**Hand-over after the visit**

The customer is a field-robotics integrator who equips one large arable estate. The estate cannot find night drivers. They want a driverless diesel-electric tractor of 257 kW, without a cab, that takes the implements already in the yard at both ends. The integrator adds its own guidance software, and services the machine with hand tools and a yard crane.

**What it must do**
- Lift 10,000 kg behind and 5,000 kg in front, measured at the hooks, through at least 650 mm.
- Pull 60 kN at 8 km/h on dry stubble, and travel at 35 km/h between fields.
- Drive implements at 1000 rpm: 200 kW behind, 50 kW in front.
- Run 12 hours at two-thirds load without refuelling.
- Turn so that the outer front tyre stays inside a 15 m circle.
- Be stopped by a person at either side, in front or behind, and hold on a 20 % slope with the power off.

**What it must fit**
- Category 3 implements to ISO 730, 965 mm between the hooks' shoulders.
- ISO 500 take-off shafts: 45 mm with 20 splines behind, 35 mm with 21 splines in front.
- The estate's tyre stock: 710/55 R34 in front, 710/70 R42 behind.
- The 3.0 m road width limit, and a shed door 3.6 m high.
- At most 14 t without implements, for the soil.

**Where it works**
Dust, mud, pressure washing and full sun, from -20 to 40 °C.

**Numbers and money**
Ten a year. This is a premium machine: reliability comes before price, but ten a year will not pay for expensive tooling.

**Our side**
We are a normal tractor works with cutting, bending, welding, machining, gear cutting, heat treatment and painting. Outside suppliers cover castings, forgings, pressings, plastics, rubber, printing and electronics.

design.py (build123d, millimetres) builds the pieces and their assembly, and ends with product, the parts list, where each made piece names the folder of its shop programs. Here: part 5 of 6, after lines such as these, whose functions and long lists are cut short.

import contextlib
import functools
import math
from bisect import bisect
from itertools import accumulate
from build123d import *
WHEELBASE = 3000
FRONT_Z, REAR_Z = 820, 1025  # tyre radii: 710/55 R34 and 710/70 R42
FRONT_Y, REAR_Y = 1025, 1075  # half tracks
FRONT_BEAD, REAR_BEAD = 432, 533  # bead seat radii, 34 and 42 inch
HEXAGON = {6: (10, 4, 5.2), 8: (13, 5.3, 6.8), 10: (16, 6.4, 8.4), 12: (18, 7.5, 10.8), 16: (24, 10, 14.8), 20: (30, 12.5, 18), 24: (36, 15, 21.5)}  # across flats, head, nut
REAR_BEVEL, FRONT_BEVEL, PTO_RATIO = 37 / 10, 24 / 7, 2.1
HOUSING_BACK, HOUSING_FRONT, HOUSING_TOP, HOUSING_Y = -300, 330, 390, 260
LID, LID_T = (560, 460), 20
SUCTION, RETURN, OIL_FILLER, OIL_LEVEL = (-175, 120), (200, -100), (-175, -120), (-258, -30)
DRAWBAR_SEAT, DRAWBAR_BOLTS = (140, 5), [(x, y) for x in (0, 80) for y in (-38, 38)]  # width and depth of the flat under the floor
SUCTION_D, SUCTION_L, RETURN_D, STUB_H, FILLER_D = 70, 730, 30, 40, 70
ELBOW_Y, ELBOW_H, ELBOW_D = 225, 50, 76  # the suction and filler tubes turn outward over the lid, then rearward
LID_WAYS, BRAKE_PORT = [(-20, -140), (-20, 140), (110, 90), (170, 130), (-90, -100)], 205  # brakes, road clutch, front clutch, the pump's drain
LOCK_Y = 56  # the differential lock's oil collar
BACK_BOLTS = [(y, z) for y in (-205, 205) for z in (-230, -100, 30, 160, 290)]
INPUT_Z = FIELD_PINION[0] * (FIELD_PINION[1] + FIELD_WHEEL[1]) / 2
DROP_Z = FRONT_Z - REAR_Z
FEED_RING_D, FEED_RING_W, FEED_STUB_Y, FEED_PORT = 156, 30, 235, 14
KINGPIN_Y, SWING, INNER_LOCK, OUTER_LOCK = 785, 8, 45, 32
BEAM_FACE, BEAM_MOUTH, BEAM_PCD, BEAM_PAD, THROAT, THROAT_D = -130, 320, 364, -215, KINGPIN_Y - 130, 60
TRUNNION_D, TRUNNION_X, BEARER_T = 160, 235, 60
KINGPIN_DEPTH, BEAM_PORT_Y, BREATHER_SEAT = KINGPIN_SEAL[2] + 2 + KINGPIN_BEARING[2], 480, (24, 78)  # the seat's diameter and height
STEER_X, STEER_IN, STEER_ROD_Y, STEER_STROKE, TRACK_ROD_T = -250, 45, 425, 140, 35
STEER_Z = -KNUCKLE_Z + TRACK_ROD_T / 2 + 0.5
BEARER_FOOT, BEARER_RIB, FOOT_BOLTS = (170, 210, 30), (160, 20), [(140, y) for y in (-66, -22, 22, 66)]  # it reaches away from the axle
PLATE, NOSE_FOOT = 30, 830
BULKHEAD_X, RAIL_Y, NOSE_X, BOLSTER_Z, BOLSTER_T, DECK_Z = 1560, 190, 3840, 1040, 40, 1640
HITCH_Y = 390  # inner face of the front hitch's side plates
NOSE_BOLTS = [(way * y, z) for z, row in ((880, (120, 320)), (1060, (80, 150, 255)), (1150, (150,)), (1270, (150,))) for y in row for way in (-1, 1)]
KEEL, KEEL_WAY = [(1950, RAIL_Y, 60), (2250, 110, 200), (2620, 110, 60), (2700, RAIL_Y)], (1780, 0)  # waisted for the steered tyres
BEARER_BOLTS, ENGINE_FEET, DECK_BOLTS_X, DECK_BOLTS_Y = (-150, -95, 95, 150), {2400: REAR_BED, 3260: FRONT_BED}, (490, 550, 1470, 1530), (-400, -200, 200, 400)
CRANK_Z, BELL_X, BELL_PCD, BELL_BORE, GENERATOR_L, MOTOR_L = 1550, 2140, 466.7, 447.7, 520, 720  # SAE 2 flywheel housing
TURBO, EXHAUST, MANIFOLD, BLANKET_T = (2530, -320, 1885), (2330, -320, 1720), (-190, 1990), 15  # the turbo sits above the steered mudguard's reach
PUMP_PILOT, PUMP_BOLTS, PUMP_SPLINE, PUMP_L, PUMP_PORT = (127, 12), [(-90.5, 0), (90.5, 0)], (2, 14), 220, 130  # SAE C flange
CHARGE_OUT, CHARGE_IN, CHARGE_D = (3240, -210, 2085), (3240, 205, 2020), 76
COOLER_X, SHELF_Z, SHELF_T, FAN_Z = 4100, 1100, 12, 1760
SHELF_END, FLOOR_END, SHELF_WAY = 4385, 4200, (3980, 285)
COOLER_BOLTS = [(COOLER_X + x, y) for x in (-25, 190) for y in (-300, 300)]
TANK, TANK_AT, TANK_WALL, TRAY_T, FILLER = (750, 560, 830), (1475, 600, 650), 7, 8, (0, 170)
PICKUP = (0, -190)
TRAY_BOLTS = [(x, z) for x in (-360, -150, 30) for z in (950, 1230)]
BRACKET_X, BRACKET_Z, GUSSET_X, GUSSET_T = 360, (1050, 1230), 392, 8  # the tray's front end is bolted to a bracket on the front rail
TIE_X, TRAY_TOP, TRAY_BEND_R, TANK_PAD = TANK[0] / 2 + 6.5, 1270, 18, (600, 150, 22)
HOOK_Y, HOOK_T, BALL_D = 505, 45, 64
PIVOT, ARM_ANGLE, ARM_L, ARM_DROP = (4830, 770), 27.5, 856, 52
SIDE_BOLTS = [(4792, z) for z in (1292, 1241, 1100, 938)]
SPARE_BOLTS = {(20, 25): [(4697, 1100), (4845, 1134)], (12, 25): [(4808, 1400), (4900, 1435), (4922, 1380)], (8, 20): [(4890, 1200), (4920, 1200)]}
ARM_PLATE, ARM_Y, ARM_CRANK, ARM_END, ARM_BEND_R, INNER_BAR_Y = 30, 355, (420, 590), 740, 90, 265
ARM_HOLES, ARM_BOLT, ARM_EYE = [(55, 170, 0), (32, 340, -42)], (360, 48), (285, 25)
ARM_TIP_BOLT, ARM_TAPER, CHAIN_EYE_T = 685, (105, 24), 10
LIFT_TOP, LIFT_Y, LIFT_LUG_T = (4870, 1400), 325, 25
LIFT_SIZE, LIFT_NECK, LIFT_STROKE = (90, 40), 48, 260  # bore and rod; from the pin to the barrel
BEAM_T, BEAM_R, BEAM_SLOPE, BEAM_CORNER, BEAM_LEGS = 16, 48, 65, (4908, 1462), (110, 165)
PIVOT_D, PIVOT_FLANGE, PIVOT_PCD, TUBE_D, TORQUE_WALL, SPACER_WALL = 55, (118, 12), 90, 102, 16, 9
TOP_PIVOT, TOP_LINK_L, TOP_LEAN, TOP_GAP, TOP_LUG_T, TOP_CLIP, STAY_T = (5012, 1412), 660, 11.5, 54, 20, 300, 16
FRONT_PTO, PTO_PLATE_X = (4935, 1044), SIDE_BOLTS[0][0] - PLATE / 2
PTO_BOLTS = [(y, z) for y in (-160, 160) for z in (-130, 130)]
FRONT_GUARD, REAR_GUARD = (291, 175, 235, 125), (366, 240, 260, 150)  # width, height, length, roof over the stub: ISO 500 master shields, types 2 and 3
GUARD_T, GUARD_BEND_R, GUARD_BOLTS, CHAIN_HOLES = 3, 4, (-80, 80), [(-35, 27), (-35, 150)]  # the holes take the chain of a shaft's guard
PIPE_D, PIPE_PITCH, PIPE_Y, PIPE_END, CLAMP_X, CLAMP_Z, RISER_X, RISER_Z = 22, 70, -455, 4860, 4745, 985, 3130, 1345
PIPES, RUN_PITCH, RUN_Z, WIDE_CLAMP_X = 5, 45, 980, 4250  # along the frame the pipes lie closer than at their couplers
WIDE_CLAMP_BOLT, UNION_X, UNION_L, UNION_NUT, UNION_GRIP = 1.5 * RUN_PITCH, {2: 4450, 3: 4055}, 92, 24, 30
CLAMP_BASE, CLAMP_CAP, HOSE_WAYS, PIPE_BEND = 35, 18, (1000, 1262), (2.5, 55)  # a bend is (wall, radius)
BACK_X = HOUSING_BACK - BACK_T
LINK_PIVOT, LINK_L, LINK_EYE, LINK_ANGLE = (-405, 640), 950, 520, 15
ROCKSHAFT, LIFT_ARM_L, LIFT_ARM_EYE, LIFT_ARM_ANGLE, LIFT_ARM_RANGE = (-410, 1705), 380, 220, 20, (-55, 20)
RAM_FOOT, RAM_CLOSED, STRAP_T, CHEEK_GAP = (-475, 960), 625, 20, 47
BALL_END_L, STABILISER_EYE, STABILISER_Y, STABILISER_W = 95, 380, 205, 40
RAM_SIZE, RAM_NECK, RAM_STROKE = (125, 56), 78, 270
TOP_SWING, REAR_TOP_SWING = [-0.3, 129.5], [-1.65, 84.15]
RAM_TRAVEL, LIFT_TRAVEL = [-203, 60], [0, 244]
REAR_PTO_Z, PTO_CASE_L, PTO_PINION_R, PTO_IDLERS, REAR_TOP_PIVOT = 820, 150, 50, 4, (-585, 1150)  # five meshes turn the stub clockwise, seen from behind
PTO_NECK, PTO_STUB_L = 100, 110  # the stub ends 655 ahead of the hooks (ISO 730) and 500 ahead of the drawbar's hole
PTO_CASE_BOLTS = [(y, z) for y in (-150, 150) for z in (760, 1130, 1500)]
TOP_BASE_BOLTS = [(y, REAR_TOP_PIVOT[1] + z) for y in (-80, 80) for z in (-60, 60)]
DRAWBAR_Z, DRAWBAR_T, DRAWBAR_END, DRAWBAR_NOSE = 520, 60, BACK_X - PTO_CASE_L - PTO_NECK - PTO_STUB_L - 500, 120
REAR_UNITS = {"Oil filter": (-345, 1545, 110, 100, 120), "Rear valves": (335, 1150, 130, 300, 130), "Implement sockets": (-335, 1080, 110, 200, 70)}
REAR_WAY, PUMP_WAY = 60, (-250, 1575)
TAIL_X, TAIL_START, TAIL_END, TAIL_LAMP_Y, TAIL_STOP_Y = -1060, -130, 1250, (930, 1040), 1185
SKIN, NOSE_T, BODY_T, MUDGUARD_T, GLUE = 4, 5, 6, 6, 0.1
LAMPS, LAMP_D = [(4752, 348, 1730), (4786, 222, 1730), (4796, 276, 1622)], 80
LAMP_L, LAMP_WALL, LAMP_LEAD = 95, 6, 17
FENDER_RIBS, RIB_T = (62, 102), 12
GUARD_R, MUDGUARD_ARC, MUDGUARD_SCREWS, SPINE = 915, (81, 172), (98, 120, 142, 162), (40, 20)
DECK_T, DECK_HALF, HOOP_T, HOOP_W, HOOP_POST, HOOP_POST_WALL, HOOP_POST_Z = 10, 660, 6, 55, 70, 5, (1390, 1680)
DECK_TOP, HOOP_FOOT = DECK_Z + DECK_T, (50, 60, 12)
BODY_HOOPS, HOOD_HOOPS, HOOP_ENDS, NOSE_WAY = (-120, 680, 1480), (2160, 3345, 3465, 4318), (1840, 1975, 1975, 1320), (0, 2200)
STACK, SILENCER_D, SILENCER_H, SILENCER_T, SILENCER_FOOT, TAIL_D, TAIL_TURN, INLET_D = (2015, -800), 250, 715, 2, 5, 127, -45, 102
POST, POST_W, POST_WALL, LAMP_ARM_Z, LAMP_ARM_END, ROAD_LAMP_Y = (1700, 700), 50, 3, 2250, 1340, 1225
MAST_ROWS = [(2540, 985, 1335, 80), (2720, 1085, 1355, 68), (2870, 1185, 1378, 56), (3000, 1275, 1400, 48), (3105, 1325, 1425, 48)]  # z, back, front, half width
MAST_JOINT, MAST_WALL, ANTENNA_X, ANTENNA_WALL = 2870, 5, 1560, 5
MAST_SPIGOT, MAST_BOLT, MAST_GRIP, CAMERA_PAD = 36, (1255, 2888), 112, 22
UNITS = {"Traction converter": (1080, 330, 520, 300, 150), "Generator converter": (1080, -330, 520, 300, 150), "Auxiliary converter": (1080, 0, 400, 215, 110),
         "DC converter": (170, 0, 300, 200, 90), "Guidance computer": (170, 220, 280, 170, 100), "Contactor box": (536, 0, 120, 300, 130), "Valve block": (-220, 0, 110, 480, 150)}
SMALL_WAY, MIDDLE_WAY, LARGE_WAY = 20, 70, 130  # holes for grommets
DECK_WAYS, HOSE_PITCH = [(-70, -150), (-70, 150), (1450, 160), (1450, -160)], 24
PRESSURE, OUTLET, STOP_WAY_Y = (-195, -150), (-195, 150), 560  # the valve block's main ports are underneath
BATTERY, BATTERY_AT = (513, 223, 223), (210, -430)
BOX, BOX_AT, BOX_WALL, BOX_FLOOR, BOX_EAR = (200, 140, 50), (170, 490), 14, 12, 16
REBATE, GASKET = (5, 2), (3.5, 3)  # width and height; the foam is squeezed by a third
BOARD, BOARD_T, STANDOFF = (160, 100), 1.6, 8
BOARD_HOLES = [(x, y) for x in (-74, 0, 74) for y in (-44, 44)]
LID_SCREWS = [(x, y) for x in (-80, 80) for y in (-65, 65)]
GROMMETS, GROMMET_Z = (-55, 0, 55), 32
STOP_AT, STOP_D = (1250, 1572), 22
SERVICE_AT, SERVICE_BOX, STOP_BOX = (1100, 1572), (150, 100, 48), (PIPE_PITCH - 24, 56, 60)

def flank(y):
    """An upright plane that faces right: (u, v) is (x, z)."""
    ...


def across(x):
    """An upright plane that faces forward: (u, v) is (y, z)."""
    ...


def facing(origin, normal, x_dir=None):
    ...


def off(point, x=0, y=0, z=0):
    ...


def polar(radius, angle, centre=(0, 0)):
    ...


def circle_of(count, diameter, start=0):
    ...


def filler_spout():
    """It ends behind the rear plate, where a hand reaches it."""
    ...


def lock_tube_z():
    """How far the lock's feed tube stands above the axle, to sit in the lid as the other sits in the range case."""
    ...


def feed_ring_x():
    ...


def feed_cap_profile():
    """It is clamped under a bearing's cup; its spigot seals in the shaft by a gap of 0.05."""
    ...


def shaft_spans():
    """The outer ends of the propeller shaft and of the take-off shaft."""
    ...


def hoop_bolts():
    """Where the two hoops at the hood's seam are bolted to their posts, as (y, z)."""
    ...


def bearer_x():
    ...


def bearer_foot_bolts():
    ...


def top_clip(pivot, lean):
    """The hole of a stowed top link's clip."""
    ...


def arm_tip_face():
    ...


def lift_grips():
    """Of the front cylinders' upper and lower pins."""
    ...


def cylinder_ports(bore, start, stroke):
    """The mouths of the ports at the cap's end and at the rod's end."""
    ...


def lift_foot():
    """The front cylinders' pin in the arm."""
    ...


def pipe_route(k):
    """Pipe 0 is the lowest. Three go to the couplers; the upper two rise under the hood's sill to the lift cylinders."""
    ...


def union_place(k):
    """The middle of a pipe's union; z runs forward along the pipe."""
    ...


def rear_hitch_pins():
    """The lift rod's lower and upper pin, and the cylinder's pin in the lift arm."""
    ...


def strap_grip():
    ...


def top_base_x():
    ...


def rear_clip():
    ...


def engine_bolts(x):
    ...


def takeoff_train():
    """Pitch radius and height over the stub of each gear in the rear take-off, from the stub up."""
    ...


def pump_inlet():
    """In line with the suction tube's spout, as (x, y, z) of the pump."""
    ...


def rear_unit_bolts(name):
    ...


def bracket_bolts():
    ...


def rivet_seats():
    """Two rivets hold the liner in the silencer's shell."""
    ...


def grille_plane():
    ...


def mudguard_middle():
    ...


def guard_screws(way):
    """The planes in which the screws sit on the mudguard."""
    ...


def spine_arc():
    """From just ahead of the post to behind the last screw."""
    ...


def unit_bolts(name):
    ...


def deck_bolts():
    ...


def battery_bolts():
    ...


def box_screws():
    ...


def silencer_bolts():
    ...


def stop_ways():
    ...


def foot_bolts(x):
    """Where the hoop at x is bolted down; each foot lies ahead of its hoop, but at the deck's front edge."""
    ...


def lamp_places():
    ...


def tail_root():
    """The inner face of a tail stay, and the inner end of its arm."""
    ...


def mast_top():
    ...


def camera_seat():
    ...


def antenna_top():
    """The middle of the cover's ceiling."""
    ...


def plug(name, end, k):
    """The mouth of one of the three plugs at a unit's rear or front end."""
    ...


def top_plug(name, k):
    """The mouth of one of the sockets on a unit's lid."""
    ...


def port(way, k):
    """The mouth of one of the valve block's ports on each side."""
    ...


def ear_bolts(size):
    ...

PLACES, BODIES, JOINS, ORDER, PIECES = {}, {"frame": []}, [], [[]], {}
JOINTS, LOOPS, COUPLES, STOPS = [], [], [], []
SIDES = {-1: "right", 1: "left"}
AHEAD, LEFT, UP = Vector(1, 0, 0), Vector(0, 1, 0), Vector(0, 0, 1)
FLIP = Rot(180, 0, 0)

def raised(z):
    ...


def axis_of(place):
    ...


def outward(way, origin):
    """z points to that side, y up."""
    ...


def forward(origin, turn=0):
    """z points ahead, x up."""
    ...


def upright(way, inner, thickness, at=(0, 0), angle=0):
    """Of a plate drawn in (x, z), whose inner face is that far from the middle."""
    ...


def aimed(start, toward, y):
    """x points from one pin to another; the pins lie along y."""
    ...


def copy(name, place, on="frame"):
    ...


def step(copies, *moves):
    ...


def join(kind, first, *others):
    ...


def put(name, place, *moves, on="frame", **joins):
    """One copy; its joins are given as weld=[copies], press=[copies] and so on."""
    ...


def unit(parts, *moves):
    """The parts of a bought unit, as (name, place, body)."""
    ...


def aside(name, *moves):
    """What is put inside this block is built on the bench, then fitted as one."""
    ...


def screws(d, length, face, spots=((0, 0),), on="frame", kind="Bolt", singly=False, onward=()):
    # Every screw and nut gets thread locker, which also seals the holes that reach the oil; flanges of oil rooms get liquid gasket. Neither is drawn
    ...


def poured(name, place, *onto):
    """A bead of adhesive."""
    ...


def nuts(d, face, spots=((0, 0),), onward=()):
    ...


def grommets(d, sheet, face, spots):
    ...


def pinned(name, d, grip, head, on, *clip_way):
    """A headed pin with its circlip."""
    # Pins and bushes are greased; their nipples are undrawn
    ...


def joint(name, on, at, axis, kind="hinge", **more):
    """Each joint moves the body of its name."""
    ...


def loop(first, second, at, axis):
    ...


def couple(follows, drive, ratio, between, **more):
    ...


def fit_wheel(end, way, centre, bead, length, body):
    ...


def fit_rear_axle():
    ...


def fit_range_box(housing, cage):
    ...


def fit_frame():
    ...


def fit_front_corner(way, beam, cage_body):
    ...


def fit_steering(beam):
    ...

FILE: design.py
def fit_front_axle(line):
    centre = (WHEELBASE, 0, FRONT_Z)
    swing = joint("axle swing", "frame", centre, AHEAD, range=[-SWING, SWING], holds_by="load")
    cage_body = joint("front differential", swing, centre, LEFT)
    with aside("front axle", AHEAD * 150, UP * -1000):
        beam = put("Axle beam", Pos(centre), on=swing)
        _, cage, pinion = unit([("Axle gear case", Pos(centre), swing), ("Front differential", Pos(centre), cage_body), ("Front bevel pinion", line * raised(WHEELBASE) * FLIP, "propeller shaft")], AHEAD * -280)
        screws(16, 45, forward(centre) * raised(BEAM_FACE - 22) * FLIP, circle_of(12, BEAM_PCD, 15), swing)
        for end, x in zip((-1, 1), bearer_x()):
            with aside(f"axle bearer at {x:.0f}", AHEAD * end * 200):
                bearer = put("Axle bearer", facing((x - BEARER_T / 2, 0, FRONT_Z), AHEAD, LEFT).location)
                face = Vector(x + end * BEARER_T / 2, 0, BOLSTER_Z - BEARER_FOOT[2])
                foot = put("Bearer foot", facing(face, UP, AHEAD * end).location, AHEAD * end * 30, weld=[bearer])
                for y in (BEARER_FOOT[1] / 2 - BEARER_RIB[1], -BEARER_FOOT[1] / 2):
                    put("Bearer rib", facing(face + LEFT * end * y, LEFT * end, AHEAD * end).location, AHEAD * end * 30 - UP * 30, weld=[bearer, foot])
                put("Trunnion bush", facing((WHEELBASE + end * TRUNNION_X, 0, FRONT_Z), AHEAD * end).location, AHEAD * end * -70, press=[bearer])
        put("Taper plug", Pos(centre) * facing((-80, -BEAM_PORT_Y, 0), -AHEAD).location, AHEAD * -15, on=swing)
        put("Breather", Pos(centre) * Pos(0, BEAM_PORT_Y, BREATHER_SEAT[1]), UP * 15, on=swing)
        for way in SIDES:
            fit_front_corner(way, beam, cage_body)
        fit_steering(beam)
    screws(20, 70, raised(BOLSTER_Z + BOLSTER_T), [(x, y) for x in bearer_x() for y in BEARER_BOLTS] + bearer_foot_bolts())
    couple(cage_body, "propeller shaft", -1 / FRONT_BEVEL, (cage, pinion), unit=True)
    STOPS.extend({"joint": swing, "at": way * SWING, "between": [beam, f"Front rail-{k + 1}"]} for k, way in enumerate(SIDES))


def fit_power_plant():
    bell = Pos(BELL_X, 0, CRANK_Z)
    crank, line = joint("crankshaft", "frame", bell.position, AHEAD), forward((0, 0, CRANK_Z))
    with aside("power plant", UP * 700):
        unit([("Diesel", bell, "frame"), ("Crankshaft", line * raised(BELL_X), crank)])
        unit([("Generator stator", bell, "frame"), ("Generator rotor", line * raised(BELL_X), crank)], AHEAD * -100)
        screws(10, 35, line * raised(BELL_X - 16) * FLIP, circle_of(12, BELL_PCD, 15), singly=True)
    for x, bed in ENGINE_FEET.items():
        screws(16, 50, raised(bed + 24), engine_bolts(x), singly=True)
    ORDER[-1].append({"put": [copy("Turbine blanket", Pos(TURBO))], "in_place": "wound"})
    put("Takeoff shaft", line * raised(shaft_spans()[1][0]), AHEAD * -95, on=crank)


def fit_guard(name, size, face):
    """Over the stub of a gearbox whose face is x = 0."""
    width, _, _, roof = size
    put(name, face * facing((0, -width / 2, roof + GUARD_T), LEFT, UP).location, Plane(face).x_dir * 150)
    screws(10, 20, face * raised(roof + GUARD_T), [(18, y) for y in GUARD_BOLTS])


def fit_top_link(name, pivot, stowed, clip, reach, stay, rest):
    """It is drawn stowed; with the clip's pin out it swings down until it lies on the piece named rest."""
    at, axis = (pivot[0], 0, pivot[1]), Plane(stowed).y_dir
    swing, side = joint(name, "frame", at, axis, range=reach, holds_by="hand"), -round(axis.Y)
    link = put("Top link", stowed, Plane(stowed).x_dir * 120, on=swing)
    pinned("Top link pin", 32, TOP_GAP + 2 * TOP_LUG_T, outward(1, (pivot[0], -TOP_GAP / 2 - TOP_LUG_T, pivot[1])), "frame")
    face = outward(side, (clip[0], side * (STAY_T / 2 + 10), clip[1]))
    put("Clip pin", face, axis_of(face) * 45, on=joint(f"{name} clip pin", "frame", face.position, axis_of(face), "slide", range=[0, 45], loose=True))
    STOPS.extend({"joint": swing, "at": angle, "between": [link, other]} for angle, other in zip(reach, (stay, rest)))


def fit_pivot_pins(at, y):
    for way in SIDES:
        face = outward(way, (at[0], way * y, at[1]))
        put("Pivot pin", face * FLIP, LEFT * way * 85)
        screws(12, 35, face * raised(PIVOT_FLANGE[1]), circle_of(4, PIVOT_PCD, 45))


def fit_cylinder(name, side, y, foot, head, lever, travel, move):
    """Pinned to the frame at foot and to a lever at head."""
    line = aimed(foot, head, y)
    tube_body = joint(f"{side} {name.lower()} barrel", "frame", line.position, LEFT)
    rod_body = joint(f"{side} {name.lower()} rod", tube_body, line.position, Plane(line).x_dir, "slide", range=travel)
    unit([(f"{name} barrel", line, tube_body), (f"{name} rod", line * Pos(math.dist(foot, head), 0, 0), rod_body)], *move)
    loop(rod_body, lever, (head[0], y, head[1]), LEFT)


def fit_stop_box(face, length):
    put("Stop box", face, axis_of(face) * 30)
    screws(8, length, face * raised(6), ear_bolts(STOP_BOX))


def fit_rear_hitch():
    with aside("rear hitch frame", AHEAD * -450):
        back = put("Rear plate", across(BACK_X).location)
        put("Drawbar pad", raised(DRAWBAR_Z + DRAWBAR_T), UP * 30, weld=[put("Drawbar", raised(DRAWBAR_Z), UP * -30, weld=[back])])
        for way in SIDES:
            put("Stabiliser lug", upright(way, STABILISER_Y, HOOK_T), AHEAD * -30, weld=[back])
            put("Inner cheek", upright(way, HOOK_Y - CHEEK_GAP / 2 - PLATE, PLATE), AHEAD * -30, weld=[back])
            put("Outer cheek", upright(way, HOOK_Y + CHEEK_GAP / 2, PLATE), AHEAD * -30, weld=[back])
    rearward = facing((0, 0, 0), -AHEAD, LEFT * -1).location
    screws(20, 70, rearward * raised(-BACK_X), [(y, REAR_Z + z) for y, z in BACK_BOLTS])
    screws(20, 110, raised(DRAWBAR_Z) * FLIP, DRAWBAR_BOLTS)
    face = Pos(top_base_x(), 0, REAR_PTO_Z) * Rot(0, 0, 180)
    train = takeoff_train()
    names = ["rear take-off", *(f"take-off idler {k + 1}" for k in range(PTO_IDLERS))]
    parts = [("Takeoff idler" if z else "Rear takeoff stub", face * forward((0, 0, z)), joint(name, "frame", face.position + UP * z, AHEAD)) for name, (_, z) in zip(names, train)]
    parts.append(("Rear takeoff input", forward((top_base_x(), 0, CRANK_Z)), "crankshaft"))
    gears = unit([*parts, ("Rear takeoff case", face, "frame")], AHEAD * -290)
    for k in range(len(train) - 1):
        couple(parts[k + 1][2], parts[k][2], -train[k][0] / train[k + 1][0], (gears[k + 1], gears[k]), unit=True)
    screws(16, 45, rearward * raised(18 - BACK_X), PTO_CASE_BOLTS)
    pump = Pos(top_base_x(), 0, CRANK_Z) * rearward
    unit([("Hydraulic pump", pump, "frame"), ("Pump shaft", forward(pump.position), "crankshaft")], AHEAD * -70)
    screws(16, 40, pump * raised(18), PUMP_BOLTS)
    put("Oil cap", Pos(OIL_FILLER[0] - filler_spout(), -ELBOW_Y, CRANK_Z + pump_inlet()[1]) * rearward, AHEAD * -30, press=["Filler tube-1"])
    for name, (y, z, *_) in REAR_UNITS.items():
        put(name, Pos(BACK_X, y, z) * rearward, AHEAD * -30)
        screws(12, 30, rearward * raised(10 - BACK_X), [(-u, v) for u, v in rear_unit_bolts(name)])
    fit_guard("Rear guard", REAR_GUARD, face * Pos(PTO_NECK, 0, 0))
    with aside("top link bracket", AHEAD * -30):
        base = put("Top link base", across(top_base_x() - TOP_LUG_T).location)
        for way in SIDES:
            put("Rear top lug", upright(way, TOP_GAP / 2, TOP_LUG_T), AHEAD * -30, weld=[base])
        put("Rear stay", flank(STAY_T / 2).location, AHEAD * -30, weld=[base])
    screws(16, 45, rearward * raised(TOP_LUG_T - top_base_x()), TOP_BASE_BOLTS)
    stowed = Pos(REAR_TOP_PIVOT[0], 0, REAR_TOP_PIVOT[1]) * Rot(0, 0, 180) * Rot(0, 3 * TOP_LEAN - 90, 0)
    fit_top_link("rear top link", REAR_TOP_PIVOT, stowed, rear_clip(), REAR_TOP_SWING, "Rear stay-1", "Rear guard-1")
    (low, high, ram), inside = rear_hitch_pins(), HOOK_Y - HOOK_T / 2
    lift = joint("rear hitch", "frame", (ROCKSHAFT[0], 0, ROCKSHAFT[1]), LEFT, range=list(LIFT_ARM_RANGE))
    with aside("rockshaft", AHEAD * -170):
        shaft_tube = put("Rockshaft", flank(inside).location * Pos(*ROCKSHAFT), on=lift)
        for way in SIDES:
            place = upright(way, inside, HOOK_T, ROCKSHAFT, 180 - LIFT_ARM_ANGLE)
            put("Lift arm bush", place, LEFT * way * 50, on=lift, press=[put("Lift arm", place, LEFT * way * 20, on=lift, weld=[shaft_tube])])
    fit_pivot_pins(ROCKSHAFT, HOOK_Y + CHEEK_GAP / 2 + PLATE)
    for way, side in SIDES.items():
        y, cheek, tip = way * HOOK_Y, way * (HOOK_Y + CHEEK_GAP / 2 + PLATE), polar(LINK_L, 180 - LINK_ANGLE, LINK_PIVOT)
        link, strap = joint(f"{side} lower link", "frame", (LINK_PIVOT[0], y, LINK_PIVOT[1]), LEFT), joint(f"{side} levelling rod", lift, (high[0], y, high[1]), LEFT)
        root, along = upright(way, inside, HOOK_T, LINK_PIVOT, 180 - LINK_ANGLE), Plane(aimed(LINK_PIVOT, tip, 0)).x_dir
        with aside(link, AHEAD * -130):
            bar = put("Lower link", root, on=link)
            put("Ball end", root, along * -30, on=link, weld=[bar])
            put("Hook", facing((tip[0], y, tip[1]), LEFT, -AHEAD).location * Rot(0, 0, LINK_ANGLE), AHEAD * -30, on=link, weld=[bar])
        fit_cylinder("Ram", side, y, RAM_FOOT, ram, lift, RAM_TRAVEL, [AHEAD * -60, AHEAD * -220 + UP * -60])
        for at in (LINK_PIVOT, RAM_FOOT):
            pinned("Cheek pin", 40, CHEEK_GAP + 2 * PLATE, outward(-way, (at[0], cheek, at[1])), "frame")
        eye, stay = STABILISER_Y + HOOK_T + 0.5 + STABILISER_W / 2, polar(STABILISER_EYE, 180 - LINK_ANGLE, LINK_PIVOT)
        put("Stabiliser", facing((LINK_PIVOT[0], way * eye, LINK_PIVOT[1]), LEFT * way, along).location, UP * -200, on=link)
        pinned("Strap pin", 40, strap_grip(), outward(way, (LINK_PIVOT[0], way * (STABILISER_Y - 0.25), LINK_PIVOT[1])), "frame")
        pinned("Strap pin", 40, strap_grip(), outward(-way, (stay[0], way * (inside + HOOK_T + 0.25), stay[1])), link)
        put("Levelling rod", aimed(low, high, y), along * 110, UP * 250, on=strap)
        for at, body in ((ram, f"{side} ram rod"), (low, strap), (high, strap)):
            pinned("Strap pin", 40, strap_grip(), outward(-way, (at[0], y + way * strap_grip() / 2, at[1])), body)
        loop(strap, link, (low[0], y, low[1]), LEFT)


def fit_front_hitch():
    with aside("front hitch frame", AHEAD * 40):
        back = put("Hitch back plate", across(NOSE_X + PLATE).location)
        sides = [put("Side plate", upright(way, HITCH_Y, PLATE), AHEAD * 30, weld=[back]) for way in SIDES]
        with aside("top beam", UP * 150):
            beam = put("Top beam", Pos(BEAM_CORNER[0], 0, BEAM_CORNER[1] - BEAM_T / 2), weld=sides)
            put("Front stay", flank(STAY_T / 2).location, UP * 30, weld=[beam])
            for way in SIDES:
                put("Lift lug", upright(way, 2 * LIFT_Y - HITCH_Y - LIFT_LUG_T, LIFT_LUG_T), (AHEAD + UP) * -30, weld=[beam])
                put("Top link lug", upright(way, TOP_GAP / 2, TOP_LUG_T), AHEAD * 30, weld=[beam])
        shelf = put("Shelf", raised(SHELF_Z), UP * 230, weld=[*sides, back])
        put("Hitch floor", raised(NOSE_FOOT), UP * -70, weld=[*sides, back])
    screws(20, 55, across(NOSE_X + 2 * PLATE).location, NOSE_BOLTS)
    grommets(MIDDLE_WAY, shelf, raised(SHELF_Z + SHELF_T), [SHELF_WAY])
    put("Takeoff plate", across(PTO_PLATE_X).location, UP * -650)
    face = Pos(FRONT_PTO[0], 0, FRONT_PTO[1])
    for way in SIDES:
        for size, spots in {(20, 60): SIDE_BOLTS, **SPARE_BOLTS}.items():
            screws(*size, outward(way, (0, way * (HITCH_Y + PLATE), 0)), [(-way * x, z) for x, z in spots])
    unit([("Front takeoff motor", face, "frame"), ("Front takeoff stub", face * forward((0, 0, 0)), joint("front take-off", "frame", face.position, AHEAD))], AHEAD * 620)
    screws(16, 45, across(PTO_PLATE_X + PLATE + 20).location, [(y, FRONT_PTO[1] + z) for y, z in PTO_BOLTS])
    fit_guard("Front guard", FRONT_GUARD, face)
    lift, foot, tip = joint("front hitch", "frame", (PIVOT[0], 0, PIVOT[1]), LEFT, range=[0, ARM_DROP]), lift_foot(), polar(ARM_L, ARM_ANGLE, PIVOT)
    for way, side in SIDES.items():
        fit_cylinder("Lift", side, way * LIFT_Y, LIFT_TOP, foot, lift, LIFT_TRAVEL, [UP * -140, AHEAD * 330])
        pinned("Upper lift pin", 40, lift_grips()[0], outward(-way, (LIFT_TOP[0], way * (HITCH_Y + PLATE), LIFT_TOP[1])), "frame", UP * -135)
    with aside("front arms", Plane(aimed(LIFT_TOP, foot, 0)).x_dir * 260):
        cross_tube = put("Front torque tube", flank(ARM_Y).location * Pos(*PIVOT), on=lift)
        for way, side in SIDES.items():
            out, bar = LEFT * way, upright(way, INNER_BAR_Y, ARM_PLATE, PIVOT, ARM_ANGLE)
            root = facing((PIVOT[0], way * ARM_Y, PIVOT[1]), out, AHEAD).location * Rot(0, 0, -way * ARM_ANGLE)
            put("Inner bar", bar, out * 110, on=lift, weld=[cross_tube])
            arm = put(f"{side.capitalize()} arm", root, out * 20, on=lift, weld=[cross_tube])
            put("Hook", flank(way * HOOK_Y).location * Pos(*tip) * Rot(0, 0, ARM_ANGLE), AHEAD * 30, on=lift, weld=[arm])
            edge = upright(way, HOOK_Y - CHAIN_EYE_T / 2, CHAIN_EYE_T, PIVOT, ARM_ANGLE) * Pos(ARM_END - ARM_TAPER[0], -76) * Rot(0, 0, math.degrees(math.atan2(*ARM_TAPER[::-1])))
            put("Chain eye", edge * Pos(20, 0), UP * -30, on=lift, weld=[arm])
            screws(12, 25, root * raised(arm_tip_face()), [(ARM_TIP_BOLT, 0)], lift)
            put("Arm bush", root * raised(ARM_PLATE) * FLIP, out * 35, on=lift, press=[arm])
            put("Arm spacer", root * Pos(ARM_BOLT[0], -way * ARM_BOLT[1]) * FLIP, UP * 80, on=lift)
            screws(20, 120, root * raised(ARM_PLATE), [(ARM_BOLT[0], -way * ARM_BOLT[1])], lift)
    fit_pivot_pins(PIVOT, HITCH_Y + PLATE)
    for way in SIDES:
        pinned("Lower lift pin", 40, lift_grips()[1], outward(-way, (foot[0], way * (ARM_Y + ARM_PLATE), foot[1])), lift)
    stowed = Pos(TOP_PIVOT[0], 0, TOP_PIVOT[1]) * Rot(0, TOP_LEAN - 90, 0)
    fit_top_link("front top link", TOP_PIVOT, stowed, top_clip(TOP_PIVOT, TOP_LEAN), TOP_SWING, "Front stay-1", "Front guard-1")
    cooler = Pos(COOLER_X, 0, SHELF_Z + SHELF_T)
    pack, _ = unit([("Cooler pack", cooler, "frame"), ("Fan", forward((COOLER_X, 0, FAN_Z)), joint("fan", "frame", (COOLER_X, 0, FAN_Z), AHEAD))], UP * 1200)
    screws(12, 20, cooler * raised(8), [(x - COOLER_X, y) for x, y in COOLER_BOLTS])
    put("Cooler seal", cooler, AHEAD * 30, glue=[pack])
    fit_stop_box(outward(1, (CLAMP_X, HITCH_Y + PLATE, CLAMP_Z)) * Rot(0, 0, 90), 20)


def fit_pipes():
    clamps = [("Clamp", outward(-1, (CLAMP_X, PIPE_Y, CLAMP_Z)), PIPE_PITCH / 2), ("Wide clamp", outward(-1, (WIDE_CLAMP_X, PIPE_Y, RUN_Z)), WIDE_CLAMP_BOLT),
              ("Wide clamp", outward(-1, (RISER_X, -RAIL_Y - PLATE - CLAMP_BASE, RISER_Z)) * Rot(0, 0, 90), WIDE_CLAMP_BOLT)]
    for name, place, _ in clamps:
        put(f"{name} base", place * FLIP, LEFT * -30)
    for k, name in enumerate(("Lower", "Middle", "Upper", "Raising", "Lowering")):
        with aside(f"{name.lower()} pipe", LEFT * -200, UP * 450, LEFT * -700):
            line = put(f"{name} pipe", Pos())
            if k in UNION_X:
                middle = union_place(k).location
                _, back, front = unit([("Union", middle, "frame"), *(("Union nut", end * raised(UNION_L / 2), "frame") for end in (middle * FLIP, middle))], axis_of(middle) * 40)
                join("crimp", back, line)
                line = put(f"{name} pipe end", Pos(), axis_of(middle) * 40, crimp=[front])
            if k < 3:
                end = forward(pipe_route(k)[-1])
                put(f"{('White', 'Green', 'Blue')[k]} dust cap", end * raised(50), AHEAD * 30, press=[put("Coupler", end * raised(-16), AHEAD * 30, crimp=[line])])
    for name, place, bolt in clamps:
        put(f"{name} cap", place, LEFT * -30)
        screws(8, 80, place * raised(CLAMP_CAP), [(0, way * bolt) for way in SIDES])


def fit_tanks():
    for way, side in SIDES.items():
        tray = facing((TANK_AT[0], way * (HOUSING_Y + PLATE), TRAY_TOP), LEFT * way, -UP).location
        with aside(f"{side} tray", LEFT * way * 30):
            sheet = put(f"{side.capitalize()} tray", tray)
            for x in (-GUSSET_X, GUSSET_X):
                corner = (TANK_AT[0] + x - way * GUSSET_T / 2, way * (HOUSING_Y + PLATE + TRAY_T), TANK_AT[2])
                put("Tray gusset", facing(corner, AHEAD * way, LEFT * way).location, LEFT * way * 20 + UP * 100, weld=[sheet])
            put("Tank pad", tray * Pos(180, 0, TRAY_T) * Rot(0, 0, 90), LEFT * way * 30, glue=[sheet])
        screws(16, 35, tray * raised(TRAY_T), [(TRAY_TOP - z, -way * x) for x, z in TRAY_BOLTS + bracket_bolts()])
        place, ties = Pos(TANK_AT[0], way * TANK_AT[1], TANK_AT[2]) * Rot(0, 0, 90 - 90 * way), [(-TIE_X, 0), (TIE_X, 0)]
        tank = put("Fuel tank", place, UP * 620)
        put("Filler cap", place * Pos(*FILLER, TANK[2]), UP * 30, press=[tank])
        put("Fuel pickup", place * Pos(*PICKUP, TANK[2]), UP * TANK[2], press=[tank])
        put("Tank bar", place * raised(TANK[2]), UP * 30)
        screws(12, 880, place * raised(TANK[2] + 27), ties, kind="Tie rod")
        nuts(12, place * raised(TANK[2] + 12), ties)
        nuts(12, place * raised(-TRAY_T) * FLIP, ties)


def fit_electrics():
    deck = raised(DECK_TOP)
    for name, (x, y, *_) in UNITS.items():
        put(name, deck * Pos(x, y), UP * 30)
        screws(8, 16, deck * raised(8), unit_bolts(name))
    put("Battery", deck * Pos(*BATTERY_AT), UP * 30)
    screws(8, 16, deck * raised(8), battery_bolts())
    box = deck * Pos(*BOX_AT)
    with aside("valve controller", UP * 30):
        case = put("Controller box", box)
        step([copy("Cable gland", box * flank(-BOX[1] / 2).location * Pos(x, GROMMET_Z)) for x in GROMMETS], LEFT * -20)
        step([copy("Standoff", box * Pos(*spot, BOX_FLOOR)) for spot in BOARD_HOLES], UP * 50)
        put("Valve board", box * raised(BOX_FLOOR + STANDOFF), UP * 50)
        screws(3, 6, box * raised(BOX_FLOOR + STANDOFF + BOARD_T), BOARD_HOLES, kind="Screw")
        put("Lid gasket", box * raised(BOX[2] - REBATE[1]), UP * 20, glue=[case])
        put("Controller lid", box * raised(BOX[2]), UP * 20)
        screws(4, 12, box * raised(BOX[2] + 3), LID_SCREWS, kind="Screw")
    screws(6, 16, box * raised(6), box_screws(), kind="Screw")
    for way in SIDES:
        button = outward(way, (STOP_AT[0], way * DECK_HALF, STOP_AT[1]))
        put("Stop button", button, LEFT * way * 55)
        put("Stop nut", button * raised(-DECK_T) * FLIP, LEFT * way * -45)
        tail = facing((TAIL_X - POST_W, way * TAIL_STOP_Y, DECK_Z - 30), -AHEAD, LEFT).location
        fit_stop_box(tail, 65)
        nuts(8, tail * raised(-POST_W) * FLIP, ear_bolts(STOP_BOX))
    service = outward(1, (SERVICE_AT[0], DECK_HALF, SERVICE_AT[1]))
    put("Service box", service, LEFT * 30)
    screws(8, 16, service * raised(6), ear_bolts(SERVICE_BOX))


def fit_deck():
    """Returns the ribs that carry each fender, with the name and place of their adhesive."""
    ribs = {way: [] for way in SIDES}
    with aside("deck", UP * 400):
        deck = put("Deck", raised(DECK_Z))
        for way in SIDES:
            skirt = put("Deck skirt", upright(way, DECK_HALF - DECK_T, DECK_T), UP * -30, weld=[deck])
            for name, angle in zip(("Front", "Rear"), FENDER_RIBS):
                x, z = polar(1, angle)
                place = facing((0, 0, REAR_Z), (-way * z, 0, way * x), (x, 0, z)).location * raised(-RIB_T / 2)
                ribs[way].append((f"{name} fender bead", place, put(f"{name} fender rib", place, LEFT * way * 30, weld=[skirt])))
            post = put("Lamp post", Pos(POST[0], way * POST[1], DECK_TOP), UP * 30, weld=[deck])
            put("Lamp arm", outward(way, (POST[0], way * (POST[1] - 40), LAMP_ARM_Z + 30)), UP * 30, weld=[post])
            stay = put("Tail stay", facing((TAIL_START, way * (tail_root() + POST_W / 2), DECK_Z - 30), -AHEAD, -LEFT).location, UP * -70, weld=[deck, skirt])
            put("Tail arm", outward(way, (TAIL_X - POST_W / 2, way * tail_root(), DECK_Z - 30)), AHEAD * -30, weld=[stay])
    screws(12, 30, raised(DECK_TOP), deck_bolts())
    grommets(LARGE_WAY, deck, raised(DECK_TOP), DECK_WAYS)
    grommets(SMALL_WAY, deck, raised(DECK_TOP), stop_ways())
    foot = Pos(*STACK, DECK_TOP)
    with aside("silencer", AHEAD * -35, UP * 100):
        base = put("Silencer foot", foot)
        shell = put("Silencer shell", foot * raised(SILENCER_FOOT), UP * 20, weld=[base])
        put("Silencer wool", foot * raised(SILENCER_FOOT), UP * (SILENCER_H + 5))
        for seat in rivet_seats():
            put("Rivet", foot * raised(SILENCER_FOOT) * seat.location, seat.z_dir * 35, press=[shell])
        lid = put("Silencer lid", foot * raised(SILENCER_FOOT + SILENCER_H), UP * 20, weld=[shell])
        put("Tail pipe", foot * raised(SILENCER_FOOT + SILENCER_H) * Rot(0, 0, TAIL_TURN), UP * 180, weld=[lid])
        inlet = put("Exhaust pipe", Pos(), LEFT * 80, weld=[shell])
        ORDER[-1].append({"put": [copy("Exhaust lagging", Pos())], "in_place": "wound"})
        put("Exhaust clamp", forward(EXHAUST), AHEAD * 70, clamp=[inlet, "Diesel-1"])
    screws(10, 16, foot * raised(SILENCER_FOOT), silencer_bolts(), singly=True)
    return ribs


def fit_hoop(name, x, foot=None):
    """A hoop with its two tapped feet, if it has any; returns the adhesive on its edge."""
    rib = put(f"{name} hoop", across(x).location, UP * -300)
    for spot in foot_bolts(x) if foot else ():
        put("Hoop foot", Pos(*spot, foot), UP * -20, weld=[rib])
    return poured(f"{name} bead", across(x).location, rib)


def bolt_down(x, underside):
    way = {BODY_HOOPS[0]: -1, BODY_HOOPS[-1]: 1}.get(x, 0)  # the end hoops' bolts come in under the deck, from behind and from ahead
    screws(10, 20, raised(underside) * FLIP, foot_bolts(x), onward=[UP * -70, AHEAD * way * 1200] * abs(way))


def fit_mast(shells):
    """Its head comes off by one bolt, with lidar and camera."""
    put("Mast foot", Pos(), UP * 60, glue=shells)
    with aside("mast head", Vector(24, 0, 60)):
        put("Mast head", Pos())
        put("Lidar", Pos(mast_top()), UP * 20)
        put("Screw M6x16", Pos(mast_top()) * raised(-MAST_WALL) * FLIP, UP * -18, AHEAD * -80 - UP * 240)
        put("Camera", camera_seat().location, LEFT * -40)
        put("Camera nut", camera_seat().location * raised(-CAMERA_PAD) * FLIP, LEFT * 25, AHEAD * -30 - UP * 120)
    screws(8, 120, outward(1, (MAST_BOLT[0], MAST_GRIP / 2, MAST_BOLT[1])), kind="Screw")
    nuts(8, outward(-1, (MAST_BOLT[0], -MAST_GRIP / 2, MAST_BOLT[1])))
    with aside("antenna", UP * 60):
        put("Antenna", Pos(antenna_top()), UP * -80, glue=[put("Antenna cover", Pos(), glue=shells)])


def fit_covers():
    """Three covers, each of panels bonded to its hoops with polyurethane; each is unbolted and lifted off whole, the rear hood before the front one."""
    with aside("body", UP * 700):
        shells = [put(f"{side.capitalize()} body shell", Pos(), LEFT * way * 30) for way, side in SIDES.items()]
        for name, x in zip(("Rear body", "Middle body", "Front body"), BODY_HOOPS):
            join("glue", fit_hoop(name, x, DECK_TOP), *shells)
        fit_mast(shells)
    for x in BODY_HOOPS:
        bolt_down(x, DECK_Z)
    with aside("front hood", UP * 1250):
        hoops = [fit_hoop("Hood nose", HOOD_HOOPS[3], SHELF_Z + SHELF_T), fit_hoop("Hood seam", HOOD_HOOPS[2])]
        grille = put("Grille", grille_plane().offset(-GLUE).location, AHEAD * 100)
        for way, side in SIDES.items():
            name, out = side.capitalize(), LEFT * way
            with aside(f"{side} front hood", out * 600):
                hood = put(f"{name} front hood", Pos(), glue=[*hoops, grille])
                put(f"{name} vent", Pos(out * -GLUE), out * -60, glue=[hood])
                put(f"{name} liner", Pos(), out * -60, glue=[hood])
                put(f"{name} lamp housing", Pos(), AHEAD * -60 - out * 20, glue=[hood])
                for x, y, z in LAMPS:
                    put("Headlamp", forward((x, way * y, z)), AHEAD * 125)
                    nuts(8, forward((x - LAMP_L - LAMP_WALL, way * y, z)) * FLIP)
    bolt_down(HOOD_HOOPS[3], SHELF_Z)
    with aside("rear hood", UP * 800):
        hoops = [fit_hoop("Hood back", HOOD_HOOPS[0], DECK_TOP), fit_hoop("Hood middle", HOOD_HOOPS[1])]
        for way, side in SIDES.items():
            put(f"{side.capitalize()} rear hood", Pos(), LEFT * way * 600, glue=hoops)
    bolt_down(HOOD_HOOPS[0], DECK_Z)
    screws(10, 140, across(HOOD_HOOPS[2] + HOOP_T).location, hoop_bolts())
    for way in SIDES:
        nuts(10, facing((HOOD_HOOPS[1], 0, 0), -AHEAD, -LEFT).location, [(-y, z) for y, z in hoop_bolts() if way * y > 0], [AHEAD * -50, LEFT * way * 800])


def fit_lamp(kind, place):
    unit([(f"{kind} lamp", place, "frame"), (f"{kind} lamp lens", place, "frame")], axis_of(place) * 80)
    nuts(12, place * raised(-60) * FLIP)

def fit_fenders_and_lamps(ribs):
    for way, side in SIDES.items():
        put(f"{side.capitalize()} fender", Pos(), UP * 60, LEFT * way * 800, glue=[poured(*rib) for rib in ribs[way]])
        put("Marker lamp", outward(way, (POST[0], way * LAMP_ARM_END, LAMP_ARM_Z + 30)), LEFT * way * 20, press=[f"Lamp arm-{1 + (way > 0)}"])
        for x, top, places, under, turn in ((POST[0], LAMP_ARM_Z + 60, lamp_places(), "Road", Rot()), (TAIL_X - POST_W / 2, DECK_Z, TAIL_LAMP_Y, "Tail", Rot(0, 0, 180))):
            fit_lamp("Work", Pos(x, way * places[0], top) * turn)
            fit_lamp(under, Pos(x, way * places[1], top - 60) * turn * FLIP)


def fit_mudguards():
    for k, (way, side) in enumerate(SIDES.items()):
        body, (x, z) = f"{side} steering", polar(1, spine_arc()[0])
        start = Vector(WHEELBASE, way * FRONT_Y, FRONT_Z) + Vector(x, 0, z) * (GUARD_R - SPINE[1])
        put("Mudguard spine", facing(start, (x, 0, z), (-z, 0, x)).location, UP * 30, on=body, weld=[f"Mudguard post-{k + 1}"])
        place = Pos(WHEELBASE, way * KINGPIN_Y, FRONT_Z) * Rot(0, 90 - mudguard_middle(), 0)
        put(f"{side.capitalize()} mudguard", place, axis_of(place) * 40, on=body)
        for seat in guard_screws(way):
            screws(8, 16, place * seat.location, on=body, kind="Button screw")


def lay_out():
    line = fit_range_box(*fit_rear_axle())
    fit_frame()
    put("Propeller shaft", line * raised(shaft_spans()[0][0]), AHEAD * 95, on="propeller shaft")
    fit_front_axle(line)
    fit_power_plant()
    fit_rear_hitch()
    fit_front_hitch()
    fit_pipes()
    fit_tanks()
    ribs = fit_deck()
    fit_electrics()
    fit_covers()
    fit_fenders_and_lamps(ribs)
    fit_mudguards()
    for way, side in SIDES.items():
        fit_wheel("Rear", way, (0, way * REAR_Y, REAR_Z), REAR_BEAD, 45, f"{side} rear wheel")
        fit_wheel("Front", way, (WHEELBASE, way * FRONT_Y, FRONT_Z), FRONT_BEAD, 70, f"{side} front wheel")


# ======== Cables and hoses. Each cable has all the cores of its circuit; those of 800 V have a screen and an earth core.
# Plugs, hose fittings and the clips that hold them every 300 are undrawn


def cable(d, finish, *corners, end_on="frame"):
    """A cable through corners, bent to three diameters; its far end may ride on a moving body."""
    points = [Vector(c) for c in corners]
    ways = [(b - a).normalized() for a, b in zip(points, points[1:])]
    through = [(points[0], ways[0])]
    for p, a, b in zip(points[1:], ways, ways[1:]):
        back = 3.1 * d * math.tan(math.radians(a.get_angle(b)) / 2)
        through += [(p - a * back, a), (p + b * back, b)]
    through.append((points[-1], ways[-1]))
    bodies = ["frame"] * (len(through) - 2) + [end_on] * 2
    return {"d": d, "finish": finish, "through": [[body, [round(v, 1) for v in p], [round(v, 3) for v in way]] for body, (p, way) in zip(bodies, through)]}


def along_diesel(k):
    """The four places, from the top down, of the loom that runs forward on the left, inside the hood's hoops."""
    return [(x, y, z - 25 * k) for x, y, z in ((1830, 245, 1750), (2330, 245, 1750), (2620, 198, 1805), (2950, 198, 1805), (3110, 198, 1700), (3640 - 35 * k, 198, 1700))]


def power_cables():
    orange, box, routes = "#f07818 rubber", "Contactor box", []
    for k in (-1, 0, 1):
        a, b, x = plug("Generator converter", 1, k), plug("Traction converter", 1, k), DECK_WAYS[2][0] + 26 * k
        routes.append(cable(18, orange, (1740, 50 * k, 1800), (1660 - 22 * k, 50 * k, 1800), off(a, 110 - 22 * k), a))
        routes.append(cable(18, orange, b, (x, *b[1:]), (x, DECK_WAYS[2][1] - 5, b[2]), (x, DECK_WAYS[2][1] - 5, 1440 - 22 * k), (1295, DECK_WAYS[2][1] - 5, 1440 - 22 * k)))
    for way, name in ((-1, "Generator converter"), (1, "Traction converter")):
        a, b = plug(box, 1, way), plug(name, -1, -way)
        routes.append(cable(28, orange, a, off(a, 88), off(b, -88), b))
    routes += [cable(16, orange, a, off(a, end * 40), off(b, -end * 40), b) for end, a, b in ((1, plug(box, 1, 0), plug("Auxiliary converter", -1, 0)), (-1, plug(box, -1, 0), plug("DC converter", 1, 0)))]
    a, b, (x, y) = plug("Auxiliary converter", 1, 1), plug("Auxiliary converter", 1, 0), SHELF_WAY
    routes.append(cable(18, orange, a, (1540, *a[1:]), (1620, 245, 1725), *along_diesel(1), (3850, y, 1480), (x, y, 1300), (x, y, 990), (4250, 60, 990), (4320, 60, 1040), (4397, 60, 1040)))
    routes.append(cable(12, orange, b, (1570, *b[1:]), (1650, 245, 1750), *along_diesel(0), (3900, 300, 1490), (COOLER_X, 300, 1490)))
    return routes


def control_cables():
    black, box, pilot, routes = "black rubber", "Contactor box", "Guidance computer", []
    hop = lambda d, a, b, z, finish=black: cable(d, finish, a, (*tuple(a)[:2], z), (*tuple(b)[:2], z), b)
    for k, y, finish in ((0, 70, "#c01818 rubber"), (1, -70, black)):
        pole = (BATTERY_AT[0] + BATTERY[0] / 2 - 40, BATTERY_AT[1] + y, DECK_TOP + BATTERY[2] + 18)
        routes.append(hop(16, pole, top_plug(box, k), 1945 + 22 * k, finish))
    a, earth = off(pole, 9.5, z=-9), (DECK_BOLTS_X[1], -HOUSING_Y - PLATE / 2, DECK_TOP + HEXAGON[12][1])
    routes.append(cable(10, "#a0c020 rubber", a, (earth[0], a.Y, a.Z), (*earth[:2], 1760), earth))  # earth strap
    a, b = plug("DC converter", 1, 1), plug(box, -1, 1)
    routes += [cable(16, black, a, off(a, 30), off(b, -30), b), hop(8, top_plug(box, 8), top_plug(pilot, 1), 1820)]
    a = top_plug(box, 3)
    routes.append(cable(20, black, a, off(a, z=150), (1500, -230, 1900), (1850, -230, 1765), (2050, -230, 1765), (2170, -110, 1850), (BELL_X + 120, -110, 1850)))  # starter and engine controller
    for k, name in ((3, "Generator converter"), (5, "Auxiliary converter"), (7, "Traction converter")):
        a, b = top_plug(pilot, k), plug(name, -1, 0 if k != 5 else 1)
        routes.append(cable(6, black, a, (*a[:2], 1830 + 6 * k), (b[0] - 35, b[1], 1830 + 6 * k), off(b, -35), b))
    for x, a, z in zip(GROMMETS, (top_plug("Valve block", 9), top_plug(pilot, 8), top_plug(box, 9)), (1850, 1800, 1900)):
        gland = (BOX_AT[0] + x, BOX_AT[1] - BOX[1] / 2 - 24, DECK_TOP + GROMMET_Z)
        routes.append(cable(12, black, a, (*a[:2], z), (gland[0], gland[1] - 45, z), off(gland, y=-45), gland))
    mast = MAST_ROWS[0][2] - 120
    for k, x, tail in ((0, mast + 4, [(mast + 12, -22, 2720), (1347, 0, 3040), (mast_top()[0] - 28, 0, mast_top()[2])]), (2, mast - 4, [(mast, -10, 2720), (1310, 20, 2960), (1310, -30, 2960)]), (4, ANTENNA_X, [(ANTENNA_X - 20, -15, 2613)])):
        a = top_plug(pilot, k)
        routes.append(cable(6, black, a, (*a[:2], 2200 + 10 * k), (x, -25, 2480), (x, -25, 2590 + 50 * (k < 4)), *tail))
    for way, k in ((-1, 2), (1, 6)):
        a, button, lamp = top_plug(box, k), (STOP_AT[0], way * (DECK_HALF - 47), STOP_AT[1]), (POST[0], way * (lamp_places()[0] - 6), LAMP_ARM_Z + 30)
        routes.append(cable(6, black, a, off(a, z=40), (640, way * 520, 1820), (STOP_AT[0] - 40, way * STOP_WAY_Y, 1740), (STOP_AT[0], way * STOP_WAY_Y, 1700), (STOP_AT[0], way * STOP_WAY_Y, STOP_AT[1]), button))
        a = top_plug(box, 4 if way < 0 else 7)
        routes.append(cable(8, black, a, off(a, z=200), (POST[0], way * 500, 1980), (POST[0], way * 560, 1740), (POST[0], way * 662, 1740), (POST[0], way * 660, 2000), (POST[0], way * 635, lamp[2]), lamp))
        routes.append(cable(6, black, off(lamp, y=way * 12), (POST[0], way * (ROAD_LAMP_Y - 6), lamp[2])))
        routes.append(cable(6, black, (POST[0], way * (ROAD_LAMP_Y + 6), lamp[2]), (POST[0], way * (LAMP_ARM_END - 15), lamp[2])))
    for way, k in ((-1, 10), (1, 11)):  # rear lamps and stop buttons, along the tail stays
        a, y, x, z = top_plug(box, k), way * (tail_root() + POST_W / 2), TAIL_X - POST_W / 2, DECK_Z - 30
        routes.append(cable(10, black, a, off(a, z=230), (0, way * 480, 2010), (-200, way * 520, 1850), (-380, y, DECK_TOP + 10), (-940, y, DECK_TOP + 10), (-1020, way * 545, z), (x, way * 545, z), (x, way * (TAIL_LAMP_Y[0] - 6), z)))
        routes.append(cable(6, black, (x, way * (TAIL_LAMP_Y[0] + 6), z), (x, way * (TAIL_LAMP_Y[1] - 6), z)))
        routes.append(cable(6, black, (x, way * (TAIL_LAMP_Y[1] + 6), z), (x, way * (TAIL_STOP_Y - 70), z), (x, way * (TAIL_STOP_Y - 50), z + 18), (x, way * (TAIL_END + 30), z + 18), (x - 65, way * (TAIL_END + 30), z), (x - 65, way * (TAIL_STOP_Y + STOP_BOX[0] / 2), z)))
    a, (x, y), end = top_plug(box, 13), SHELF_WAY, (CLAMP_X - STOP_BOX[1] / 2, HITCH_Y + PLATE + 35, CLAMP_Z)
    routes.append(cable(6, black, a, off(a, z=140), (1500, 262, 1900), *(off(p, y=16) for p in along_diesel(0)), (3850, y + 16, 1500), (x, y + 16, 1300), (x, y + 16, 950), (4400, 350, 750), (4450, end[1], 750), off(end, -120), end))  # front stop button
    a, mouth = top_plug("Valve block", 7), (aimed(LIFT_TOP, lift_foot(), LIFT_Y) * cylinder_ports(LIFT_SIZE[0], LIFT_NECK, LIFT_STROKE)[1]).position
    routes.append(cable(5, black, a, off(a, z=280), (1500, 274, 1930), *(off(p, y=16) for p in along_diesel(1)), (3850, y - 16, 1480), (x, y - 16, 1300), (x, y - 16, 1040), (4450, LIFT_Y + 12, 1040), (4790, LIFT_Y + 12, HOSE_WAYS[0]), off(mouth, y=12), end_on="left lift barrel"))  # the front hitch's position sensor
    a, end = top_plug(box, 15), (SERVICE_AT[0], DECK_HALF + 28, SERVICE_AT[1] + SERVICE_BOX[1] / 2)
    routes.append(cable(22, black, a, off(a, z=90), (800, 500, 1850), (end[0], 520, 1745), (*end[:2], 1745), end))  # the battery's feed, out to the isolator and back
    for k, name, way in ((12, "Implement sockets", -1), (14, "Rear valves", 1)):
        a, (y, z, *_) = top_plug(box, k), REAR_UNITS[name]
        routes.append(cable(8, black, a, off(a, z=110), (-25, way * 150, 1890), (-25, way * 150, 1520), (-275, way * 430, 1420), (-275, y, z + 100), (-275, y, z + 20), (BACK_X, y, z + 20)))
    a, lamps = top_plug(box, 5), [(x - LAMP_L, y, z - LAMP_LEAD) for x, y, z in LAMPS]
    routes.append(cable(10, black, a, off(a, z=170), (1500, 215, 1950), (1850, 215, 1775), (2060, 215, 1775), (2250, 200, 2260), (4000, 0, 2250), (4280, *NOSE_WAY), (4400, *NOSE_WAY), (4560, 0, 1900), (4560, 0, 1730)))
    routes += [cable(6, black, (4560, 0, 1730), (x - 50, way * y, z), (x, way * y, z)) for way in SIDES for x, y, z in lamps]
    return routes


def oil_hoses():
    """The pump draws from the rear housing and feeds the valve block through the filter; the oil comes back through the cooler."""
    black, routes, lid = "black rubber", [], REAR_Z + HOUSING_TOP + LID_T

    def from_block(way, k):
        """Down through the deck and forward over the transmission."""
        a, x, z = port(way, k), -100 + k // 4 * 30, 1560 + k // 4 * 30
        return [a, (x, *a[1:]), (x, a[1], z), (900, a[1], z)]

    def to_cylinder(d, sensed, end_on, *corners):
        """The lead of the cylinder's position sensor is tied along one of its hoses."""
        routes.append(cable(d, black, *corners, end_on=end_on))
        if sensed:
            routes.append(cable(5, black, off(corners[0], -12, 11, 8), *(off(c, 8, 11, 8) for c in corners[1:-1]), off(corners[-1], 0, 10), end_on=end_on))

    def through_lid(way, k, spot):
        a, top, (x, y, _), _ = from_block(way, k)
        return [a, top, (x, y, 1535), (*spot, 1480), (*spot, 1360)]

    pump, spout, (y, z, width, *_) = top_base_x(), CRANK_Z + pump_inlet()[1], REAR_UNITS["Oil filter"]
    routes.append(cable(ELBOW_D, black, (SUCTION[0] - 75, ELBOW_Y, spout), (pump - pump_inlet()[2], ELBOW_Y, spout)))
    routes.append(cable(28, black, (pump - PUMP_PORT, -70, z), (pump - PUMP_PORT, -165, z), (BACK_X - 90, -165, z + 10), (BACK_X - 90, y + width / 2, z + 10)))
    routes.append(cable(28, black, (BACK_X, y, z), (PRESSURE[0], y, z), (*PRESSURE, z), (*PRESSURE, DECK_TOP)))
    ahead = lambda z, rear, y: [(rear[0], 330, rear[1]), (2000, 330, rear[1]), (2270, 290, z), (2340, 250, z), (2820, 250, z), (2950, 205, z), (3580, 205, z), (3800, y, 1385), (COOLER_X, y, 1385)]
    routes.append(cable(30, black, (*OUTLET, DECK_TOP), (*OUTLET, 1545), (OUTLET[0], 345, 1545), *ahead(1545, (100, 1545), 40)))
    routes.append(cable(30, black, *ahead(1582, (RETURN[0], 1620), 90)[::-1], (*RETURN, 1620), (*RETURN, lid + STUB_H)))
    y, z = PUMP_WAY
    a, top, (x, v, _), _ = from_block(-1, 8)
    routes.append(cable(8, black, a, top, (x, v, z + 15), (x - 60, y + 10, z + 15), (BACK_X - 50, y + 10, z + 15), (pump - 140, -120, CRANK_Z + 75), (pump - 140, -30, CRANK_Z + 75)))  # load signal
    routes.append(cable(12, black, (pump - 50, -70, z), (pump - 50, y - 5, z), (-200, y - 5, z), (*LID_WAYS[4], z), (*LID_WAYS[4], 1360)))  # the pump's case drain
    y, z, *_ = REAR_UNITS["Rear valves"]
    for k, shift in ((8, -11), (9, 11)):
        a, top, (x, v, _), _ = from_block(1, k)
        routes.append(cable(18, black, a, top, (x, v, 1575), (x - 20, y + shift, 1500), (-270, y + shift, 1380), (-270, y + shift, z - 8), (BACK_X, y + shift, z - 8)))
    for k, outlet in enumerate((0, 1, 2, 5, 6)):
        top, (*down, (_, y, z)), high = pipe_route(k)[0], from_block(-1, outlet), 1460 + 18 * k
        routes.append(cable(14, black, *down, (400, y, z), (900, -190 - 10 * k, 1540 + 14 * k), (1380, -222, 1530 + 18 * k), (1560, -235, 1530 + 18 * k), (2100, -275, high), (2270, -275, high), (2350, -230, high), (2780, -230, high), (2900, top[1], high - 38), (*top[:2], high - 38), top))
    for way, side in SIDES.items():
        end, (x, _) = (WHEELBASE + STEER_X - 66, way * 160, FRONT_Z + STEER_Z), KEEL_WAY
        to_cylinder(12, way < 0, "axle swing", *from_block(way, 4), (1300, way * 90, 1490), (1540, way * 70, 1470), (1528, way * 50, 1150), (x, way * 35, 1150), (x, way * 35, 980), (2300, way * 90, 900), (2480, way * 90, end[2]), off(end, -90), end)
        barrel_line, ram_line = aimed(LIFT_TOP, lift_foot(), way * LIFT_Y), aimed(RAM_FOOT, rear_hitch_pins()[2], way * HOOK_Y)
        for k, mouth in enumerate(cylinder_ports(LIFT_SIZE[0], LIFT_NECK, LIFT_STROKE)):
            top, z = Vector(pipe_route(4 - k)[-1]), HOSE_WAYS[1 - k]  # a tee on each pipe's end feeds both cylinders
            over = off(top, 40 + 7 * way, z=40 + 7 * way)
            to_cylinder(12, False, f"{side} lift barrel", top, over, (over.X, -LIFT_Y - 50, over.Z), (over.X + 30, way * LIFT_Y, over.Z), (4700, way * LIFT_Y, z - 25 + 50 * k), (4790, way * LIFT_Y, z), (barrel_line * mouth).position)
        a, mouth = port(way, 7), cylinder_ports(RAM_SIZE[0], RAM_NECK, RAM_STROKE)[0]  # the rams only lift; their rod side breathes
        to_cylinder(14, way < 0, f"{side} ram barrel", a, (-60, *a[1:]), (-60, a[1], 1570), (-120, way * HOOK_Y, 1420), (-260, way * (HOOK_Y - 10), 1360), (-385, way * (HOOK_Y - 10), 1360), (-365, way * HOOK_Y, 1110), (ram_line * mouth).position)
        routes.append(cable(10, black, *through_lid(way, 3 if way < 0 else 2, LID_WAYS[way > 0]), (0, way * BRAKE_PORT, 1230), (0, way * BRAKE_PORT, REAR_Z + 111)))
    for k, spot, z in ((0, LID_WAYS[2], INPUT_Z), (10, LID_WAYS[3], DROP_Z)):  # to the feed caps of the road and front clutches
        end = (feed_cap_profile()[0][1], 0, REAR_Z + z)
        routes.append(cable(10, black, *through_lid(1, k, spot), (*spot, end[2]), (190, 0, end[2]), end))
    end = (feed_ring_x(), FEED_STUB_Y + 3, REAR_Z)
    routes.append(cable(8, black, *from_block(1, 1)[:3], (end[0] + 60, 232, 1500), (end[0] + 60, 240, 1200), off(end, z=100), end))  # field clutch
    end = (0, LOCK_Y, REAR_Z + lock_tube_z() + FEED_STUB_Y + 4)
    routes.append(cable(10, black, *through_lid(1, 5, (0, 0))[:3], off(end, y=45), end))  # differential lock
    a, end = port(1, 3), (top_base_x() + 80, 125, 1360)
    routes.append(cable(10, black, a, (-100, *a[1:]), (-100, a[1], 1590), (-160, HOOK_Y + 12, 1440), (-260, HOOK_Y + 12, 1378), (-385, HOOK_Y + 12, 1378), (end[0], 300, 1378), off(end, y=60), end))  # take-off clutch
    return routes


def engine_hoses():
    black, fan = "black rubber", Vector(COOLER_X, 0, FAN_Z)
    routes = [cable(CHARGE_D, black, a, off(a, 330), off(b, -300), b) for a, b in ((CHARGE_OUT, off(fan, y=-310, z=320)), (CHARGE_IN, off(fan, y=310, z=320)))]
    routes += [cable(50, black, a, off(a, 190), off(b, -300), b) for a, b in (((3330, -60, 2060), off(fan, y=-170, z=360)), ((3380, 0, 1880), off(fan, y=-250, z=-340)))]
    for way in SIDES:  # fuel feed and return with the sender's lead; the diesel has a changeover valve
        a, z = (TANK_AT[0] + 52, way * (TANK_AT[1] + PICKUP[1]), TANK_AT[2] + TANK[2] + 14), 1530 - 30 * way
        routes.append(cable(16, black, a, off(a, 400), (2288, a[1], z), (2288, way * 176, z)))
    # The electronics' coolant passes the three converters, the traction motor and the generator in turn.
    routes.append(cable(20, black, off(fan, y=245, z=-310), off(fan, -220, 245, -310), *along_diesel(2)[::-1], (1520, 245, 1685), (1340, 245, 1685)))
    routes += [cable(20, black, (950, way * 180, 1700), (950, way * 107.5, 1700)) for way in SIDES]
    routes += [cable(20, black, (1340, -200, 1685), (1430, -185, 1685), (1430, -185, 1371)), cable(20, black, (1445, 0, 1440), (BELL_X - GENERATOR_L, 0, 1440))]
    routes.append(cable(20, black, (1750, 175, 1675), (1750, 245, 1675), *along_diesel(3), off(fan, -260, 215, -360), off(fan, y=215, z=-360)))
    return routes


def cables():
    return power_cables() + control_cables() + oil_hoses() + engine_hoses()


# ======== What each piece is

RED, BLUE, LILAC, ROSE, WINE, BLACK, YELLOW = "#d4141c", "#35608c", "#7d7f9c", "#c4586a", "#b8405a", "#18181a", "#f0a818"
IRON, DUCTILE, S355, S235 = "cast iron", "ductile iron", "structural steel S355", "mild steel S235"
GEAR_STEEL, ALLOY, C45 = "case-hardening steel 16MnCr5", "alloy steel 42CrMo4", "steel C45"


def made(material, colour=None, **more):
    """A piece made here, painted if it has a colour."""
    return {"material": material, "finish": f"{colour} paint" if colour else "steel", **more}


def plastic(material, colour):
    return {"material": material, "finish": f"{colour} plastic"}


def bought(name, kg=None, finish="steel", material="steel", **more):
    return {"bought": name, "finish": finish, "material": material, **({"grams": round(1000 * kg)} if kg else {}), **more}
